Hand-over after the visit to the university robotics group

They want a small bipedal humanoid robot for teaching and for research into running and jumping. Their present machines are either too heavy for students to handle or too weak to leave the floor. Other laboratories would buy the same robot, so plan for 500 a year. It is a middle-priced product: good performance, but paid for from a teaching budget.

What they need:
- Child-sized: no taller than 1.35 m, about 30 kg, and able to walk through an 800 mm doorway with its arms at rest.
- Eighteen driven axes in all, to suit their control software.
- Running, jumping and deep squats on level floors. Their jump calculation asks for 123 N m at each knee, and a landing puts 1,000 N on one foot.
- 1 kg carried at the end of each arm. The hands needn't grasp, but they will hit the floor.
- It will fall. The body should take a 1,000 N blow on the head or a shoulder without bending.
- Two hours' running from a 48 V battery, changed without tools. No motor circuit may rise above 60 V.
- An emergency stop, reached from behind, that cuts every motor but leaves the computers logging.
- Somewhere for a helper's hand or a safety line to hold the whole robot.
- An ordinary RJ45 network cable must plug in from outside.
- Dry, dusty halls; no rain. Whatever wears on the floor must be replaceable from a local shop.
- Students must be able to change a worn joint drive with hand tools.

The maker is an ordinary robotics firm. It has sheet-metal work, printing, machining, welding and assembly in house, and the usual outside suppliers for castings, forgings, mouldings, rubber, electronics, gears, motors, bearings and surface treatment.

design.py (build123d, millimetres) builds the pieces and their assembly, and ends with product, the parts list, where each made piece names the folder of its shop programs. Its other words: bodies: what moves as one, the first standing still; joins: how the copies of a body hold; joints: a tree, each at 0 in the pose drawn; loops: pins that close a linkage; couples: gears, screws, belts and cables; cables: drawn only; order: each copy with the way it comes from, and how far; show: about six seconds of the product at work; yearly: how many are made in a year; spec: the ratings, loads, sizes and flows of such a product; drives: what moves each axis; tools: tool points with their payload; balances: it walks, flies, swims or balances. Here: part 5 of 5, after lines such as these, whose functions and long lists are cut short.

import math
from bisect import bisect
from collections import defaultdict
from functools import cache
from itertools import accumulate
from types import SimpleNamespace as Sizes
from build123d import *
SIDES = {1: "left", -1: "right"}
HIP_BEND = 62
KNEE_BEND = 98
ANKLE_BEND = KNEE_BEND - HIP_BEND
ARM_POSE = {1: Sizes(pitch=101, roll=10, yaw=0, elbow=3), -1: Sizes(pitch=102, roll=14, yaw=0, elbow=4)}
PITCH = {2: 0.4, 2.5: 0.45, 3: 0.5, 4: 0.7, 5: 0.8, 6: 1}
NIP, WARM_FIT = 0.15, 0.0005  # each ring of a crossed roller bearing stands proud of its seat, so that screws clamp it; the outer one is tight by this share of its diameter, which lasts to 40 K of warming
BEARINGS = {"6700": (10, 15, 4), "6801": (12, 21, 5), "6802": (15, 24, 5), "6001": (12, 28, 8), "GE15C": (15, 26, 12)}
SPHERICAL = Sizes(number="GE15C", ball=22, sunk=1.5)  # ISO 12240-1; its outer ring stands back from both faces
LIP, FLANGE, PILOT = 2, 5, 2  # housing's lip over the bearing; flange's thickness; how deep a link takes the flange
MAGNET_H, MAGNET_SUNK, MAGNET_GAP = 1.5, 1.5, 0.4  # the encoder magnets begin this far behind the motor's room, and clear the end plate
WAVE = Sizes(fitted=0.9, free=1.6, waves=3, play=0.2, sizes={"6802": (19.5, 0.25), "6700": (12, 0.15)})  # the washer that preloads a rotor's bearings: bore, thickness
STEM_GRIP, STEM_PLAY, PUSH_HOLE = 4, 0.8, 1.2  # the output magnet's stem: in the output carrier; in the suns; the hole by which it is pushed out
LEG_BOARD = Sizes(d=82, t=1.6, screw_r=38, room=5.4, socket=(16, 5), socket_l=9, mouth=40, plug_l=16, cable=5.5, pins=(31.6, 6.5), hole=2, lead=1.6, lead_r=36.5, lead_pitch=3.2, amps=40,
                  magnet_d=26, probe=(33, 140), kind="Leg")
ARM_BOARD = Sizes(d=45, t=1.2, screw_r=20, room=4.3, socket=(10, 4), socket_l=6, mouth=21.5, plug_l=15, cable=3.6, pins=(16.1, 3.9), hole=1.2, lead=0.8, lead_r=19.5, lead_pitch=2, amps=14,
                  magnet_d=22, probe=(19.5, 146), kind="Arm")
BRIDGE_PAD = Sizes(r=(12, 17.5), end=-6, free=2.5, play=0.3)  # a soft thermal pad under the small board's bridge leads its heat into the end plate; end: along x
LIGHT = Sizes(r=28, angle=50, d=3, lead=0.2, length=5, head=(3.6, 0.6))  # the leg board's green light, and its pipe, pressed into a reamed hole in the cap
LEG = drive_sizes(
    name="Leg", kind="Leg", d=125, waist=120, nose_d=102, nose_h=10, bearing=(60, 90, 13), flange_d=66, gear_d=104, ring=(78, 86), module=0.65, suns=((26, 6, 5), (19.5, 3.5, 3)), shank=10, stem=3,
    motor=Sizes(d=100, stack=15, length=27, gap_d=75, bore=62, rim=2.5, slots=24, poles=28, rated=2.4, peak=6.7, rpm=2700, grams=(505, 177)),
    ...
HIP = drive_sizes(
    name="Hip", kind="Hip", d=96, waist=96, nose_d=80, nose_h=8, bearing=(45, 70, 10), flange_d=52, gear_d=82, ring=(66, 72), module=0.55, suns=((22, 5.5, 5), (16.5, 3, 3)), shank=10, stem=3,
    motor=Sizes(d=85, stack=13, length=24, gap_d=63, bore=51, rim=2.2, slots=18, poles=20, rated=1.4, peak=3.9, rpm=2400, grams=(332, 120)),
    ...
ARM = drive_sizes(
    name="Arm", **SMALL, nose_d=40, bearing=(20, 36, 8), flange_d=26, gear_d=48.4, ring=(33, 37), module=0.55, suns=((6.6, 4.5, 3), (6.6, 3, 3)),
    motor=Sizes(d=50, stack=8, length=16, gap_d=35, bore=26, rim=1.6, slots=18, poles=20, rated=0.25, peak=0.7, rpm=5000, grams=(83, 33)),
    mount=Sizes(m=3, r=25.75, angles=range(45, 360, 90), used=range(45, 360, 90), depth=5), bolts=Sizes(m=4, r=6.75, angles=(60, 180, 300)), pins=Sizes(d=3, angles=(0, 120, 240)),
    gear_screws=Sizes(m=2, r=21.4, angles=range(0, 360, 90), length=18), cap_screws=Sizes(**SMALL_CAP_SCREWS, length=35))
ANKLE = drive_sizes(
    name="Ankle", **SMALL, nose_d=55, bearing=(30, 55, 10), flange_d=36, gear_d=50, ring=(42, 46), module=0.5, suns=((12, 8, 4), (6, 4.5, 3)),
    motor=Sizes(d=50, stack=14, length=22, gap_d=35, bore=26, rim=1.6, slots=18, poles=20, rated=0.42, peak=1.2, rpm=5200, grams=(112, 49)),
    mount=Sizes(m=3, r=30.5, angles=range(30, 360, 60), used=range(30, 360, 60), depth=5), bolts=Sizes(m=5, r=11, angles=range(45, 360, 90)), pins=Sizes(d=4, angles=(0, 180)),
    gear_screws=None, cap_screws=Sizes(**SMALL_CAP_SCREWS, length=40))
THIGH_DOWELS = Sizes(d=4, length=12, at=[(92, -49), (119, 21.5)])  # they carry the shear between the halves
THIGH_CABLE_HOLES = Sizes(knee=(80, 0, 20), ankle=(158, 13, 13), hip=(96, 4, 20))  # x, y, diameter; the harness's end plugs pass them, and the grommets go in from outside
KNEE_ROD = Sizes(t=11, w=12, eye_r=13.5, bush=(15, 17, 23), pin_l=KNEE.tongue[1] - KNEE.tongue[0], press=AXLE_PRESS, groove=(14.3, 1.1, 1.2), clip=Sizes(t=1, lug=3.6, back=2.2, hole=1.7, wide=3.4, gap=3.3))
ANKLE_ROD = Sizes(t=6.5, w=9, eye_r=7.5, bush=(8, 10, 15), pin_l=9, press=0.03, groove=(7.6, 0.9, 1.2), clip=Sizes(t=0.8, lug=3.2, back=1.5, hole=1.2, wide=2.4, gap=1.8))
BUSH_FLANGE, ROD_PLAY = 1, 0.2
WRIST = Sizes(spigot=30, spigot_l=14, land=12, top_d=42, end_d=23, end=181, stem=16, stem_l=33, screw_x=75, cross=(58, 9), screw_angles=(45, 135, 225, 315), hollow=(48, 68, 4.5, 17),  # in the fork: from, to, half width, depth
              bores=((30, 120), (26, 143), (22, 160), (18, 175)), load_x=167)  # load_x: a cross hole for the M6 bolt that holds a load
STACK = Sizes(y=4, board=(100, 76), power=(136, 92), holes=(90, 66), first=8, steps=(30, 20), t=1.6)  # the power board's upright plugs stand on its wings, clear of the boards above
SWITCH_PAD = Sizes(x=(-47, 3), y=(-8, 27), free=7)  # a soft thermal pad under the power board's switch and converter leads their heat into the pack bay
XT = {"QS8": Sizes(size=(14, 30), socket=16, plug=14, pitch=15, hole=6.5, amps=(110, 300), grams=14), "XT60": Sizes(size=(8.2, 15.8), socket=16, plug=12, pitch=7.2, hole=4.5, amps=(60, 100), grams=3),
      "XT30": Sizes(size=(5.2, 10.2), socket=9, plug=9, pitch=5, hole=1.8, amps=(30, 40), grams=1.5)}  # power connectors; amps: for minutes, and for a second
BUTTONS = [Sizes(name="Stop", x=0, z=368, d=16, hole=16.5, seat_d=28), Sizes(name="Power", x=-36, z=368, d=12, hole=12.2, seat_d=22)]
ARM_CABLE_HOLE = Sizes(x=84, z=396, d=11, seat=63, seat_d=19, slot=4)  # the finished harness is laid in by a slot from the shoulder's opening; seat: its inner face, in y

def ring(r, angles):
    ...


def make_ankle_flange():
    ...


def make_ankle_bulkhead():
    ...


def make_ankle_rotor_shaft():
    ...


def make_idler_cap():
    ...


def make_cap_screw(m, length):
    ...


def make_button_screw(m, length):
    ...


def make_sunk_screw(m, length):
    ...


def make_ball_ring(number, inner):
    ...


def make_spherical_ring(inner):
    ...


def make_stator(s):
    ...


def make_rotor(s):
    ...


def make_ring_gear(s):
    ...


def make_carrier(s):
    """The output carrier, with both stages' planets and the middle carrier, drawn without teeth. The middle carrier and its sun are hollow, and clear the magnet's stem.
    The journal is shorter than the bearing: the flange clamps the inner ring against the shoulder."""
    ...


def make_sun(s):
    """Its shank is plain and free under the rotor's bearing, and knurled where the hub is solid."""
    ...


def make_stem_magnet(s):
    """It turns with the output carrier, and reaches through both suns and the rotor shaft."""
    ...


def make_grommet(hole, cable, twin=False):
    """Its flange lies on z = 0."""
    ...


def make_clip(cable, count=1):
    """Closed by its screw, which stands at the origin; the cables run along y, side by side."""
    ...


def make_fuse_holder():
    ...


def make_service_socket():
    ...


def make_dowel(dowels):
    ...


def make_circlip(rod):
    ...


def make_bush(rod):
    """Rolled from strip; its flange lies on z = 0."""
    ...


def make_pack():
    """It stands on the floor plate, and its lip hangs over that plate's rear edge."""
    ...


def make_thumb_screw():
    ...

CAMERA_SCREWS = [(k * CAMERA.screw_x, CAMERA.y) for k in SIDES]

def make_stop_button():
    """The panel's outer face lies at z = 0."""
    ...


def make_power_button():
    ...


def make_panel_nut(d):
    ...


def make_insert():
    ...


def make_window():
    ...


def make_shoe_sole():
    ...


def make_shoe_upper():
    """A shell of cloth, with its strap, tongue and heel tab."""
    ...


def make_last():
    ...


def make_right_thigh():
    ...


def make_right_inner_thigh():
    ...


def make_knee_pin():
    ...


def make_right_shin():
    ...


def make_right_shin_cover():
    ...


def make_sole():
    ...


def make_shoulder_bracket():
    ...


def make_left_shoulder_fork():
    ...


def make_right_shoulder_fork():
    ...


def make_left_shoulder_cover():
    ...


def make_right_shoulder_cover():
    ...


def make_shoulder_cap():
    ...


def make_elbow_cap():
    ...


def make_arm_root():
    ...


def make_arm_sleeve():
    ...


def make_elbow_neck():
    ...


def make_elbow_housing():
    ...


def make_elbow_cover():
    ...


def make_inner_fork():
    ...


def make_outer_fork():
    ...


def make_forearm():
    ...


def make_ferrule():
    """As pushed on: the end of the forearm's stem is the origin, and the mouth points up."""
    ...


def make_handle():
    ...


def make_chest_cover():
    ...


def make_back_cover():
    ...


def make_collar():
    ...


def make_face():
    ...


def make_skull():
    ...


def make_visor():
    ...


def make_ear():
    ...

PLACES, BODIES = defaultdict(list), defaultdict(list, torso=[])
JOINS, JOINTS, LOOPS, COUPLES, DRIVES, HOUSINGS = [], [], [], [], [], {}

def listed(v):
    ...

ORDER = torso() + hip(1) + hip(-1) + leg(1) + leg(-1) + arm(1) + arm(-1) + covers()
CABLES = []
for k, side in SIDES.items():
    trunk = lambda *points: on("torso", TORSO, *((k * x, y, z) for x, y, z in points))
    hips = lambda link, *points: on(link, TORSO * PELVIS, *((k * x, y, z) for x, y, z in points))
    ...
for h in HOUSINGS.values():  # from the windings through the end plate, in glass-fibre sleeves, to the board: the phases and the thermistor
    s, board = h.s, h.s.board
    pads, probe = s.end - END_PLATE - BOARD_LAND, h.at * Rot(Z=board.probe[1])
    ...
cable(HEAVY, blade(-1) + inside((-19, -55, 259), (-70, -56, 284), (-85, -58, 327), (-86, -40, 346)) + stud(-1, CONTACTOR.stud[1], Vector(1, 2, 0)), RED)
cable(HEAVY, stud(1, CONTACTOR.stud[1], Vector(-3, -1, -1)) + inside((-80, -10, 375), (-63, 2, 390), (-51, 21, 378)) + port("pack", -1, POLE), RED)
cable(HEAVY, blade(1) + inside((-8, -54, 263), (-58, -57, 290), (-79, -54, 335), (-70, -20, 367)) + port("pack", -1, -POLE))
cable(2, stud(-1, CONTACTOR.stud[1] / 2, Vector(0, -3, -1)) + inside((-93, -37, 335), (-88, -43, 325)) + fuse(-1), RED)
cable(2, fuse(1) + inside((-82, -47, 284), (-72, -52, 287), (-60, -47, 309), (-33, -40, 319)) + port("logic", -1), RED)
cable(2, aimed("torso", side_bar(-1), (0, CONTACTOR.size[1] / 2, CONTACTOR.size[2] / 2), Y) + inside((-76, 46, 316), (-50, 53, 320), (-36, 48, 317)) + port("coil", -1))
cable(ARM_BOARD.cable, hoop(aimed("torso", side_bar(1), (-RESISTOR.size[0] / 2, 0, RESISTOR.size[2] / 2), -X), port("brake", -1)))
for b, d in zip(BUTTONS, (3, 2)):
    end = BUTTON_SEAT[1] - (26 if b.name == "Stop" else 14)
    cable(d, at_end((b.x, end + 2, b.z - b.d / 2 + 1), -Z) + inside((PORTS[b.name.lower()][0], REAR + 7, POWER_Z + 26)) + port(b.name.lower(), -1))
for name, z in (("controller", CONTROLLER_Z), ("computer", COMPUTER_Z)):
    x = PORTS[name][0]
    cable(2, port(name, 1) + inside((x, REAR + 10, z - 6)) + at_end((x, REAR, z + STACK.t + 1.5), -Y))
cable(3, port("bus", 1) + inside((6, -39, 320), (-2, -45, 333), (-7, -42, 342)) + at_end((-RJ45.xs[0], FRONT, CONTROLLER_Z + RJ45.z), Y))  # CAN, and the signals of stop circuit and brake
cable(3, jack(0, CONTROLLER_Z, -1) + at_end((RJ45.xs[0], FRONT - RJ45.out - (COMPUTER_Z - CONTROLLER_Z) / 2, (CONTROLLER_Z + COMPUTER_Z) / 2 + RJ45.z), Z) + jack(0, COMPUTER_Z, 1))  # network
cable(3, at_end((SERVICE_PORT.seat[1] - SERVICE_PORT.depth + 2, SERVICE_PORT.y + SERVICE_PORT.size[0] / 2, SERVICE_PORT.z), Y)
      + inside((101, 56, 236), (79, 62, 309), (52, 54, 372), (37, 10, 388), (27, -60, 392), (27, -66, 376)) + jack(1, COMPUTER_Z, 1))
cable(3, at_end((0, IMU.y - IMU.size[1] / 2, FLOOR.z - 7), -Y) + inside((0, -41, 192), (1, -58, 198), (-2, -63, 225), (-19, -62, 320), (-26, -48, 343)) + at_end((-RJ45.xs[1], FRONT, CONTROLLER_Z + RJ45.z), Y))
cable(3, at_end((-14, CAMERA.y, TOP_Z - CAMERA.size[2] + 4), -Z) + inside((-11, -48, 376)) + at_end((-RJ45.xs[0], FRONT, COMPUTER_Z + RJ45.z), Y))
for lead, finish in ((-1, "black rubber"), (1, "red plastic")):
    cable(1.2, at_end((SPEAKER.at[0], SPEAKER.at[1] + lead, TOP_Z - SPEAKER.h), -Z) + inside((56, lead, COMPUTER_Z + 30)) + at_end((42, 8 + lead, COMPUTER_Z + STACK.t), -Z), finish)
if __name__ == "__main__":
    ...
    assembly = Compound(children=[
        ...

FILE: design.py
        *[place * part for part in [make_carrier(ANKLE)] for place in PLACES["Ankle carrier"]],  # Ankle carrier
        *[place * part for part in [make_ankle_bulkhead()] for place in PLACES["Ankle bulkhead"]],  # Ankle bulkhead
        *[place * part for part in [make_stator(ANKLE)] for place in PLACES["Ankle stator"]],  # Ankle stator
        *[place * part for part in [make_ankle_rotor_shaft()] for place in PLACES["Ankle rotor shaft"]],  # Ankle rotor shaft
        *[place * part for part in [make_rotor(ANKLE)] for place in PLACES["Ankle rotor"]],  # Ankle rotor
        *[place * part for part in [make_sun(ANKLE)] for place in PLACES["Ankle sun"]],  # Ankle sun
        *[place * part for part in [make_ankle_flange()] for place in PLACES["Ankle flange"]],  # Ankle flange
        *[place * part for part in [make_ring_gear(ANKLE)] for place in PLACES["Ankle ring gear"]],  # Ankle ring gear
        *[place * part for part in [make_stem_magnet(ANKLE)] for place in PLACES["Ankle stem magnet"]],  # Ankle stem magnet
        *[place * part for part in [make_last()] for place in PLACES["Last"]],  # Last
        *[place * part for part in [make_sole()] for place in PLACES["Sole"]],  # Sole
        *[place * part for part in [make_bush(KNEE_ROD)] for place in PLACES["Knee bush"]],  # Knee bush
        *[place * part for part in [make_circlip(KNEE_ROD)] for place in PLACES["Knee circlip"]],  # Knee circlip
        *[place * part for part in [make_knee_pin()] for place in PLACES["Knee pin"]],  # Knee pin
        *[place * part for part in [make_grommet(THIGH_CABLE_HOLES.knee[2], LEG_BOARD.cable, twin=True)] for place in PLACES["Twin grommet 20"]],  # Twin grommet 20
        *[place * part for part in [make_grommet(ARM_CABLE_HOLE.d, ARM_BOARD.cable)] for place in PLACES["Grommet 11"]],  # Grommet 11
        *[place * part for part in [make_grommet(THIGH_CABLE_HOLES.hip[2], LEG_BOARD.cable)] for place in PLACES["Grommet 20"]],  # Grommet 20
        *[place * part for part in [make_grommet(THIGH_CABLE_HOLES.ankle[2], LEG_BOARD.cable)] for place in PLACES["Grommet 13"]],  # Grommet 13
        *[place * part for part in [make_fuse_holder()] for place in PLACES["Logic fuse"]],  # Logic fuse
        *[place * part for part in [make_dowel(THIGH_DOWELS)] for place in PLACES["Dowel 4x12"]],  # Dowel 4x12
        *[place * part for part in [make_shoe_sole()] for place in PLACES["Shoe sole"]],  # Shoe sole
        *[place * part for part in [make_shoe_upper()] for place in PLACES["Shoe upper"]],  # Shoe upper
        *[place * part for part in [make_right_thigh()] for place in PLACES["Right thigh"]],  # Right thigh
        *[place * part for part in [make_right_inner_thigh()] for place in PLACES["Right inner thigh"]],  # Right inner thigh
        *[place * part for part in [make_right_shin()] for place in PLACES["Right shin"]],  # Right shin
        *[place * part for part in [make_right_shin_cover()] for place in PLACES["Right shin cover"]],  # Right shin cover
        *[place * part for part in [make_left_shoulder_fork()] for place in PLACES["Left shoulder fork"]],  # Left shoulder fork
        *[place * part for part in [make_left_shoulder_cover()] for place in PLACES["Left shoulder cover"]],  # Left shoulder cover
        *[place * part for part in [make_shoulder_bracket()] for place in PLACES["Shoulder bracket"]],  # Shoulder bracket
        *[place * part for part in [make_idler_cap()] for place in PLACES["Idler cap"]],  # Idler cap
        *[place * part for part in [make_arm_root()] for place in PLACES["Arm root"]],  # Arm root
        *[place * part for part in [make_arm_sleeve()] for place in PLACES["Arm sleeve"]],  # Arm sleeve
        *[place * part for part in [make_clip(ARM_BOARD.cable)] for place in PLACES["Arm cable clip"]],  # Arm cable clip
        *[place * part for part in [make_elbow_neck()] for place in PLACES["Elbow neck"]],  # Elbow neck
        *[place * part for part in [make_shoulder_cap()] for place in PLACES["Shoulder cap"]],  # Shoulder cap
        *[place * part for part in [make_elbow_housing()] for place in PLACES["Elbow housing"]],  # Elbow housing
        *[place * part for part in [make_elbow_cover()] for place in PLACES["Elbow cover"]],  # Elbow cover
        *[place * part for part in [make_inner_fork()] for place in PLACES["Inner fork"]],  # Inner fork

        *[place * part for part in [make_outer_fork()] for place in PLACES["Outer fork"]],  # Outer fork
        *[place * part for part in [make_forearm()] for place in PLACES["Forearm"]],  # Forearm
        *[place * part for part in [make_elbow_cap()] for place in PLACES["Elbow cap"]],  # Elbow cap
        *[place * part for part in [make_ferrule()] for place in PLACES["Ferrule"]],  # Ferrule
        *[place * part for part in [make_right_shoulder_fork()] for place in PLACES["Right shoulder fork"]],  # Right shoulder fork
        *[place * part for part in [make_right_shoulder_cover()] for place in PLACES["Right shoulder cover"]],  # Right shoulder cover
        *[place * part for part in [make_back_cover()] for place in PLACES["Back cover"]],  # Back cover
        *[place * part for part in [make_stop_button()] for place in PLACES["Stop button"]],  # Stop button
        *[place * part for part in [make_panel_nut(BUTTONS[0].d)] for place in PLACES["Stop button nut"]],  # Stop button nut
        *[place * part for part in [make_power_button()] for place in PLACES["Power button"]],  # Power button
        *[place * part for part in [make_panel_nut(BUTTONS[1].d)] for place in PLACES["Power button nut"]],  # Power button nut
        *[place * part for part in [make_collar()] for place in PLACES["Collar"]],  # Collar
        *[place * part for part in [make_face()] for place in PLACES["Face"]],  # Face
        *[place * part for part in [make_insert()] for place in PLACES["Insert M4x8"]],  # Insert M4x8
        *[place * part for part in [make_window()] for place in PLACES["Camera window"]],  # Camera window
        *[place * part for part in [make_chest_cover()] for place in PLACES["Chest cover"]],  # Chest cover
        *[place * part for part in [make_service_socket()] for place in PLACES["Service socket"]],  # Service socket
        *[place * part for part in [make_handle()] for place in PLACES["Handle"]],  # Handle
        *[place * part for part in [make_visor()] for place in PLACES["Visor"]],  # Visor
        *[place * part for part in [make_ear()] for place in PLACES["Ear"]],  # Ear
        *[place * part for part in [make_skull()] for place in PLACES["Skull"]],  # Skull
        *[place * part for part in [make_pack()] for place in PLACES["Battery pack"]],  # Battery pack
        *[place * part for part in [make_thumb_screw()] for place in PLACES["Thumb screw"]],  # Thumb screw
        *[place * part for part in [make_ball_ring("6001", inner=True)] for place in PLACES["Bearing 6001 inner ring"]],  # Bearing 6001 inner ring
        *[place * part for part in [make_ball_ring("6001", inner=False)] for place in PLACES["Bearing 6001 outer ring"]],  # Bearing 6001 outer ring
        *[place * part for part in [make_ball_ring("6700", inner=True)] for place in PLACES["Bearing 6700 inner ring"]],  # Bearing 6700 inner ring
        *[place * part for part in [make_ball_ring("6700", inner=False)] for place in PLACES["Bearing 6700 outer ring"]],  # Bearing 6700 outer ring
        *[place * part for part in [make_ball_ring("6801", inner=True)] for place in PLACES["Bearing 6801 inner ring"]],  # Bearing 6801 inner ring
        *[place * part for part in [make_ball_ring("6801", inner=False)] for place in PLACES["Bearing 6801 outer ring"]],  # Bearing 6801 outer ring
        *[place * part for part in [make_ball_ring("6802", inner=True)] for place in PLACES["Bearing 6802 inner ring"]],  # Bearing 6802 inner ring
        *[place * part for part in [make_ball_ring("6802", inner=False)] for place in PLACES["Bearing 6802 outer ring"]],  # Bearing 6802 outer ring
        *[place * part for part in [make_spherical_ring(inner=True)] for place in PLACES["Bearing GE15C inner ring"]],  # Bearing GE15C inner ring
        *[place * part for part in [make_spherical_ring(inner=False)] for place in PLACES["Bearing GE15C outer ring"]],  # Bearing GE15C outer ring
        *[place * part for part in [make_button_screw(3, 6)] for place in PLACES["Button screw M3x6"]],  # Button screw M3x6
        *[place * part for part in [make_button_screw(4, 8)] for place in PLACES["Button screw M4x8"]],  # Button screw M4x8
        *[place * part for part in [make_button_screw(4, 16)] for place in PLACES["Button screw M4x16"]],  # Button screw M4x16
        *[place * part for part in [make_button_screw(6, 16)] for place in PLACES["Button screw M6x16"]],  # Button screw M6x16
        *[place * part for part in [make_cap_screw(2, 5)] for place in PLACES["Screw M2x5"]],  # Screw M2x5
        *[place * part for part in [make_cap_screw(2.5, 35)] for place in PLACES["Screw M2.5x35"]],  # Screw M2.5x35
        *[place * part for part in [make_cap_screw(2.5, 40)] for place in PLACES["Screw M2.5x40"]],  # Screw M2.5x40
        *[place * part for part in [make_cap_screw(3, 6)] for place in PLACES["Screw M3x6"]],  # Screw M3x6
        *[place * part for part in [make_cap_screw(3, 8)] for place in PLACES["Screw M3x8"]],  # Screw M3x8
        *[place * part for part in [make_cap_screw(3, 10)] for place in PLACES["Screw M3x10"]],  # Screw M3x10
        *[place * part for part in [make_cap_screw(3, 12)] for place in PLACES["Screw M3x12"]],  # Screw M3x12
        *[place * part for part in [make_cap_screw(3, 16)] for place in PLACES["Screw M3x16"]],  # Screw M3x16
        *[place * part for part in [make_cap_screw(3, 25)] for place in PLACES["Screw M3x25"]],  # Screw M3x25
        *[place * part for part in [make_cap_screw(3, 45)] for place in PLACES["Screw M3x45"]],  # Screw M3x45
        *[place * part for part in [make_cap_screw(4, 10)] for place in PLACES["Screw M4x10"]],  # Screw M4x10
        *[place * part for part in [make_cap_screw(4, 12)] for place in PLACES["Screw M4x12"]],  # Screw M4x12
        *[place * part for part in [make_cap_screw(4, 16)] for place in PLACES["Screw M4x16"]],  # Screw M4x16
        *[place * part for part in [make_cap_screw(4, 20)] for place in PLACES["Screw M4x20"]],  # Screw M4x20
        *[place * part for part in [make_cap_screw(4, 35)] for place in PLACES["Screw M4x35"]],  # Screw M4x35
        *[place * part for part in [make_cap_screw(5, 12)] for place in PLACES["Screw M5x12"]],  # Screw M5x12
        *[place * part for part in [make_cap_screw(5, 16)] for place in PLACES["Screw M5x16"]],  # Screw M5x16
        *[place * part for part in [make_cap_screw(5, 20)] for place in PLACES["Screw M5x20"]],  # Screw M5x20
        *[place * part for part in [make_cap_screw(6, 20)] for place in PLACES["Screw M6x20"]],  # Screw M6x20
        *[place * part for part in [make_sunk_screw(2, 18)] for place in PLACES["Sunk screw M2x18"]],  # Sunk screw M2x18
        *[place * part for part in [make_sunk_screw(2.5, 20)] for place in PLACES["Sunk screw M2.5x20"]],  # Sunk screw M2.5x20
        *[place * part for part in [make_sunk_screw(3, 8)] for place in PLACES["Sunk screw M3x8"]],  # Sunk screw M3x8
        *[place * part for part in [make_sunk_screw(3, 10)] for place in PLACES["Sunk screw M3x10"]],  # Sunk screw M3x10
        *[place * part for part in [make_sunk_screw(3, 25)] for place in PLACES["Sunk screw M3x25"]],  # Sunk screw M3x25
        *[place * part for part in [make_sunk_screw(4, 10)] for place in PLACES["Sunk screw M4x10"]],  # Sunk screw M4x10
        *[place * part for part in [make_sunk_screw(5, 14)] for place in PLACES["Sunk screw M5x14"]],  # Sunk screw M5x14
    ])

ALLOY, STRONG, STEEL = "aluminium 6061-T6", "aluminium 7075-T6", "alloy steel 42CrMo4"
SILVER, BLACK, GLOSS = "aluminium", "black anodised", "#0b0b0d plastic"
MADE = [
    (ALLOY, BLACK, ["Leg housing", "Leg motor housing", "Leg end plate", "Leg drive cap", "Hip housing", "Hip motor housing", "Hip end plate", "Hip drive cap", "Arm housing", "Arm motor housing",
                    "Ankle housing", "Ankle motor housing", "Arm end plate", "Arm drive cap", "Idler cap", "Neck post"]),
    (STRONG, SILVER, ["Leg flange", "Leg rotor shaft", "Hip flange", "Hip rotor shaft", "Arm flange", "Arm rotor shaft", "Ankle flange", "Ankle rotor shaft", "Pelvis", "Yaw link", "Roll link", "Left thigh", "Right thigh",
                      "Left inner thigh", "Right inner thigh", "Knee rod", "Left shin", "Right shin", "Left shin cover", "Right shin cover", "Ankle crank", "Left foot", "Right foot", "Shoulder bracket",
                      "Gusset", "Floor plate", "Top plate", "Brace"]),
    (STRONG, BLACK, ["Ankle rod", "Handle", "Left side plate", "Right side plate"]),
    (ALLOY, SILVER, ["Leg bulkhead", "Hip bulkhead", "Arm bulkhead", "Ankle bulkhead", "Left hip guard", "Right hip guard", "Left shoulder fork", "Right shoulder fork",
                     "Left shoulder cover", "Right shoulder cover", "Arm root", "Arm sleeve", "Elbow neck", "Elbow housing", "Elbow cover", "Inner fork", "Outer fork", "Forearm"]),
    ("aluminium 5052-H32", SILVER, ["Pack bay", "Shoulder cap", "Elbow cap"]),
    (STEEL, "steel", ["Knee crank", "Knee pin", "Ankle pin", "Knee axle", "Ankle axle"]),
    ("PC-ABS", "#46484d plastic", ["Chest cover", "Back cover"]),
    ("PC-ABS", GLOSS, ["Collar", "Face", "Skull", "Ear"]),
    ("PC", GLOSS, ["Visor"]),
    ("rubber", "black rubber", ["Sole"]),
    ("foam", "black plastic", ["Last"]),
    ("FR4", "green", ["Leg driver board", "Arm driver board", "Power board"])]
PIECES = {name: {"folder": name.lower().replace(" ", "_"), "material": material, "finish": finish} for material, finish, names in MADE for name in names}


def buy(name, sold_as, material, finish, grams, threads=None, **words):
    PIECES[name] = {"bought": sold_as, "material": material, "finish": finish, "grams": grams, **({"threads": threads} if threads else {}), **words}


def thread(m, at, z0, z1, male=False, pitch=None):
    return {"male": male, "d": m, "pitch": pitch or PITCH[m], "from": listed((*at, z0)), "to": listed((*at, z1))}


for name in PLACES:
    *words, size = name.split()
    standard = {"Screw": "ISO4762", "Sunk screw": "ISO10642", "Button screw": "ISO7380", "Insert": "INSERT", "Dowel": "ISO2338"}.get(" ".join(words))
    if standard:  # screws in metal go in with medium thread locker
        PIECES[name] = {"bought": f"{standard} {size}", "finish": {"INSERT": "brass", "ISO2338": "steel"}.get(standard, "blackened steel")}
for number in BEARINGS:
    for half in ("inner", "outer"):
        PIECES[f"Bearing {number} {half} ring"] = {"bought": f"BEARING {number}"}
for number, sold_as, weights in (("6700", "thin ball bearing 6700, 10 x 15 x 4", (0.6, 1.3)), (SPHERICAL.number, "spherical plain bearing GE15C, PTFE lined, 15 x 26 x 12", (14, 14))):
    for half, grams in zip(("inner", "outer"), weights):
        buy(f"Bearing {number} {half} ring", sold_as, "bearing steel 100Cr6", "steel", grams)
for s, ring_grams, carrier_grams, sun_grams, bearing_grams in ((LEG, 146, 260, 12, 300), (HIP, 84, 155, 9, 150), (ARM, 30, 34, 2, 40), (ANKLE, 37, 95, 2, 120)):
    m = s.motor
    motor = f"frameless torque motor {m.d} x {m.stack}, bore {m.bore}, 48 V, {m.rpm} rpm, {m.rated} N m, {m.peak} N m peak, with a thermistor in its winding"
    buy(f"{s.name} stator", motor, "copper", "copper", m.grams[0])
    buy(f"{s.name} rotor", motor, "steel", "steel", m.grams[1])
    buy(f"{s.name} stem magnet", f"encoder magnet {s.stem + 2} x 1.2, magnetised across, on a stainless stem {s.stem} x {round(s.plate + STEM_GRIP - s.end + MAGNET_SUNK + MAGNET_H)}", "stainless steel 304", "steel", s.stem - 1)
    teeth = [round(d / s.module) for d in (s.ring[0], s.suns[1][0], s.suns[0][0])]
    gears = "two-stage planetary reducer set {}:1, case-hardened gears on an aluminium carrier, module {}, ring of {} teeth, hollow suns of {} and {}, shank {} with a knurled end".format(s.ratio, s.module, *teeth, s.shank)
    holes = [thread(s.bolts.m, p, s.lip - NIP, s.lip - s.thread) for p in ring(s.bolts.r, s.bolts.angles)] + [thread(s.centre[0], (0, 0), s.lip - NIP, s.lip - s.centre[1] + FLANGE - 1.5)]
    buy(f"{s.name} ring gear", gears, "steel", "blackened steel", ring_grams)
    buy(f"{s.name} carrier", gears, "steel", "steel", carrier_grams, holes)
    buy(f"{s.name} sun", gears, "steel", "steel", sun_grams)
    for half in ("inner", "outer"):
        buy(f"{s.name} output bearing {half} ring", "crossed roller bearing {} x {} x {}, sealed".format(*s.bearing), "bearing steel 100Cr6", "steel", bearing_grams / 2)
for s, grams in ((LEG, 4.5), (HIP, 4.5), (ARM, 3.7)):
    buy(f"{s.kind} ring magnet", f"sintered encoder ring magnet {s.board.magnet_d} x {BEARINGS[s.rotor_bearing][0] - 2} x {MAGNET_H}, {s.motor.poles} poles", "steel", "steel", grams)
for s, grams, washer_grams, held, clip_grams in ((LEG, 4, 0.3, "two cables", 0.6), (ARM, 1.5, 0.1, "a cable", 0.4)):
    contacts, (bore, t) = f"2 power and 2 CAN contacts, {s.board.amps} A peak", WAVE.sizes[s.rotor_bearing]
    buy(f"{s.kind} socket", f"keyed board socket, {contacts}", "PA6", "black plastic", grams - 1)
    buy(f"{s.kind} plug", f"keyed latching plug with a long grip and strain relief, {contacts}", "PA6", "black plastic", grams)
    buy(f"{s.kind} wave washer", f"wave spring washer {BEARINGS[s.rotor_bearing][1] - WAVE.play:g} x {bore} x {t}, free height {WAVE.free}", "spring steel", "blackened steel", washer_grams, flexible=True)
    buy(f"{s.kind} cable clip", f"nylon P-clip for {held} of {s.board.cable}", "PA6", "black plastic", clip_grams, flexible=True)
for kind, xt in XT.items():
    for half in ("socket", "plug"):
        buy(f"{kind} {half}", f"{kind} power {half}, 2 contacts, {xt.amps[0]} A, {xt.amps[1]} A for a second", "PA6", "#e0b010 plastic", xt.grams)
for name, r, bush_grams, clip_grams in (("Knee", KNEE_ROD, 6, 0.7), ("Ankle", ANKLE_ROD, 2.4, 0.2)):
    buy(f"{name} bush", f"flanged composite bush {r.bush[0]} x {r.bush[1]} x {r.t + BUSH_FLANGE:g}, flange {r.bush[2]}", "steel", "zinc steel", bush_grams)
    buy(f"{name} circlip", f"shaft circlip DIN 471 {r.bush[0]} x {r.clip.t}, groove {r.groove[0]} x {r.groove[1]}", "spring steel", "blackened steel", clip_grams, flexible=True)
for name, length in zip(("Long", "Short"), STACK.steps):
    buy(f"{name} standoff", f"brass board pillar M3, {length} long, with stud", "brass", "brass", length / 5, [thread(3, (0, 0), 0, -6, True), thread(3, (0, 0), length, length - 7)])
for b, sold_as, finish, grams in zip(BUTTONS, ("mushroom emergency stop switch for a 16 hole, latching, 2 NC contacts, 3 A", "latching push switch 12 mm, 2 A"), ("#c0281e plastic", "steel"), (18, 8)):
    buy(f"{b.name} button", sold_as, "PA6", finish, grams, [thread(b.d, (0, 0), 0, -9, True, 1)])
    buy(f"{b.name} button nut", f"panel nut M{b.d} x 1", "brass", "steel", 2, [thread(b.d, (0, 0), 0, -3, False, 1)])
PIECES["Clinch standoff"] = {"bought": f"STANDOFF M3x{STACK.first}"}
buy("Thumb screw", "tall knurled thumb screw M3 x 10, head 12 x 10, with locking patch", "steel", "blackened steel", 4.5, [thread(3, (0, 0), 0, -10, True)])
buy("Battery pack", "battery pack 48 V 7 Ah, 90 A, 220 A peak: 13S2P high-rate 21700 lithium-ion cells in a hard case, with protection board, thermistor and a 125 A fuse", "PC-ABS", "black plastic", 1900)
for name, hole, cables in (("Twin grommet", THIGH_CABLE_HOLES.knee[2], f"two cables of {LEG_BOARD.cable}"), ("Grommet", THIGH_CABLE_HOLES.hip[2], f"a cable of {LEG_BOARD.cable}"),
                           ("Grommet", THIGH_CABLE_HOLES.ankle[2], f"a cable of {LEG_BOARD.cable}"), ("Grommet", ARM_CABLE_HOLE.d, f"a cable of {ARM_BOARD.cable}")):
    buy(f"{name} {hole}", f"slit strain-relief grommet for a hole of {hole} and {cables}", "rubber", "black rubber", round(hole / 14, 1))
for name, p, grams in (("Bridge", BRIDGE_PAD, 1.2), ("Switch", SWITCH_PAD, 35)):
    buy(f"{name} thermal pad", f"soft insulating thermal pad, 6 W/mK, {p.free} thick, adhesive on one side, cut to size", "silicone", "#8a93a3 plastic", grams)
buy("Logic fuse", "in-line fuse holder with an adhesive foot, and a mini blade fuse 2 A 58 V", "PA6", "black plastic", 4)
buy("Network plug", "network plug RJ45 with its boot", "PC", "black plastic", 2)
buy("Contactor", "DC power relay 60 V 120 A, 300 A for 10 s, normally open, with blow-out magnets, M5 studs, coil 12 V 2 W", "PA6", "black plastic", 95)
buy("Brake resistor", "wirewound braking resistor 2.2 ohm in an aluminium case, 50 W on a heat sink, 300 J a pulse", "aluminium", "aluminium", 20)
buy("Service socket", "snap-in network socket RJ45", "PA6", "black plastic", 4)
buy("Light pipe", f"press-in light pipe {LIGHT.d} x {LIGHT.length}, with crush ribs", "PC", "#35d060 plastic", 0.1)
buy("Pack socket", "blade socket for battery packs, 110 A, 250 A peak", "PA6", "black plastic", 25)
buy("Motion controller", "eight-core controller board with 4 CAN ports and radio, 12 V 12 W", "FR4", "green", 90)
buy("Computer", "graphics computer module on its carrier, with heat sink and fan, 12 V 15 W", "FR4", "#26282b plastic", 175)
buy("Inertial sensor", "six-axis inertial sensor, 5 V 0.5 W", "aluminium", "black plastic", 20)
buy("Depth camera", "stereo depth camera with microphones, USB, 5 V 2 W", "aluminium", "black plastic", 60, [thread(3, p, 0, -5) for p in CAMERA_SCREWS])
buy("Camera window", "smoked acrylic window 80 x 19 x 1.5", "acrylic", "#050506 plastic", 3)
buy("Loudspeaker", "flat voice speaker, 36 across, 4 ohm, 2 W", "steel", "black plastic", 8)
buy("Shoe sole", "child's running shoe, 225 long", "foam", "#f1f1ee plastic", 70)
buy("Shoe upper", "child's running shoe, 225 long", "fabric", "#dfe1e6 plastic", 60)
buy("Ferrule", f"rubber walking-stick ferrule for a stick of {WRIST.stem}", "rubber", "black rubber", 22)


def posture(hips, knees, ankles, pitch, roll, elbows, yaw=(0, 0), hip_yaw=0, hip_roll=0):
    """Joint values for angles that count from the upright robot; pairs are (left, right)."""
    moves = {}
    for i, (k, side) in enumerate(SIDES.items()):
        a = ARM_POSE[k]
        moves |= {f"{side} hip yaw": hip_yaw, f"{side} hip roll": hip_roll, f"{side} hip pitch": hips[i] - HIP_BEND, f"{side} knee": knees[i] - KNEE_BEND, f"{side} ankle": ankles[i] - ANKLE_BEND,
                  f"{side} shoulder pitch": pitch[i] - a.pitch, f"{side} shoulder roll": roll - a.roll, f"{side} arm yaw": yaw[i] - a.yaw, f"{side} elbow": elbows[i] - a.elbow}
    return moves


STAND = posture((12, 12), (24, 24), (12, 12), (0, 0), 14, (25, 25))
STRIDES = [posture((50, -15)[::k], (45, 75)[::k], (0, -20)[::k], (-45, 45)[::k], 16, (70, 90)[::k]) for k in (1, -1, 1)]
SPREAD = posture((20, 20), (35, 35), (15, 15), (10, 10), 95, (60, 60), (50, 50), 14, 14)
SHOW = [{"move": move, "seconds": seconds} for move, seconds in ((STAND, 1.2), *((stride, 0.7) for stride in STRIDES), (SPREAD, 1.3), (dict.fromkeys(STAND, 0), 1.4))]

product = {
    "name": "Noetix N2 biped robot",
    "yearly": 500,
    "pieces": PIECES,
    "bodies": dict(BODIES),
    "joins": JOINS,
    "joints": JOINTS,
    "loops": LOOPS,
    "couples": COUPLES,
    "drives": DRIVES,
    "tools": [{"on": f"Forearm-{i + 1}", "at": listed(place.position), "payload_kg": 1} for i, place in enumerate(PLACES["Ferrule"])],
    "balances": True,
    "cables": CABLES,
    "order": ORDER,
    "show": SHOW,
    "spec": {"grams": 30000 + 260, "volts": 48, "run_hours": 2,
             "loads": [{"joint": "left knee", "newton_metres": 123}, {"on": "Left foot-1", "newtons": 1000, "way": [0, 0, 1]}]},  # take-off, and a landing at three times its weight
}
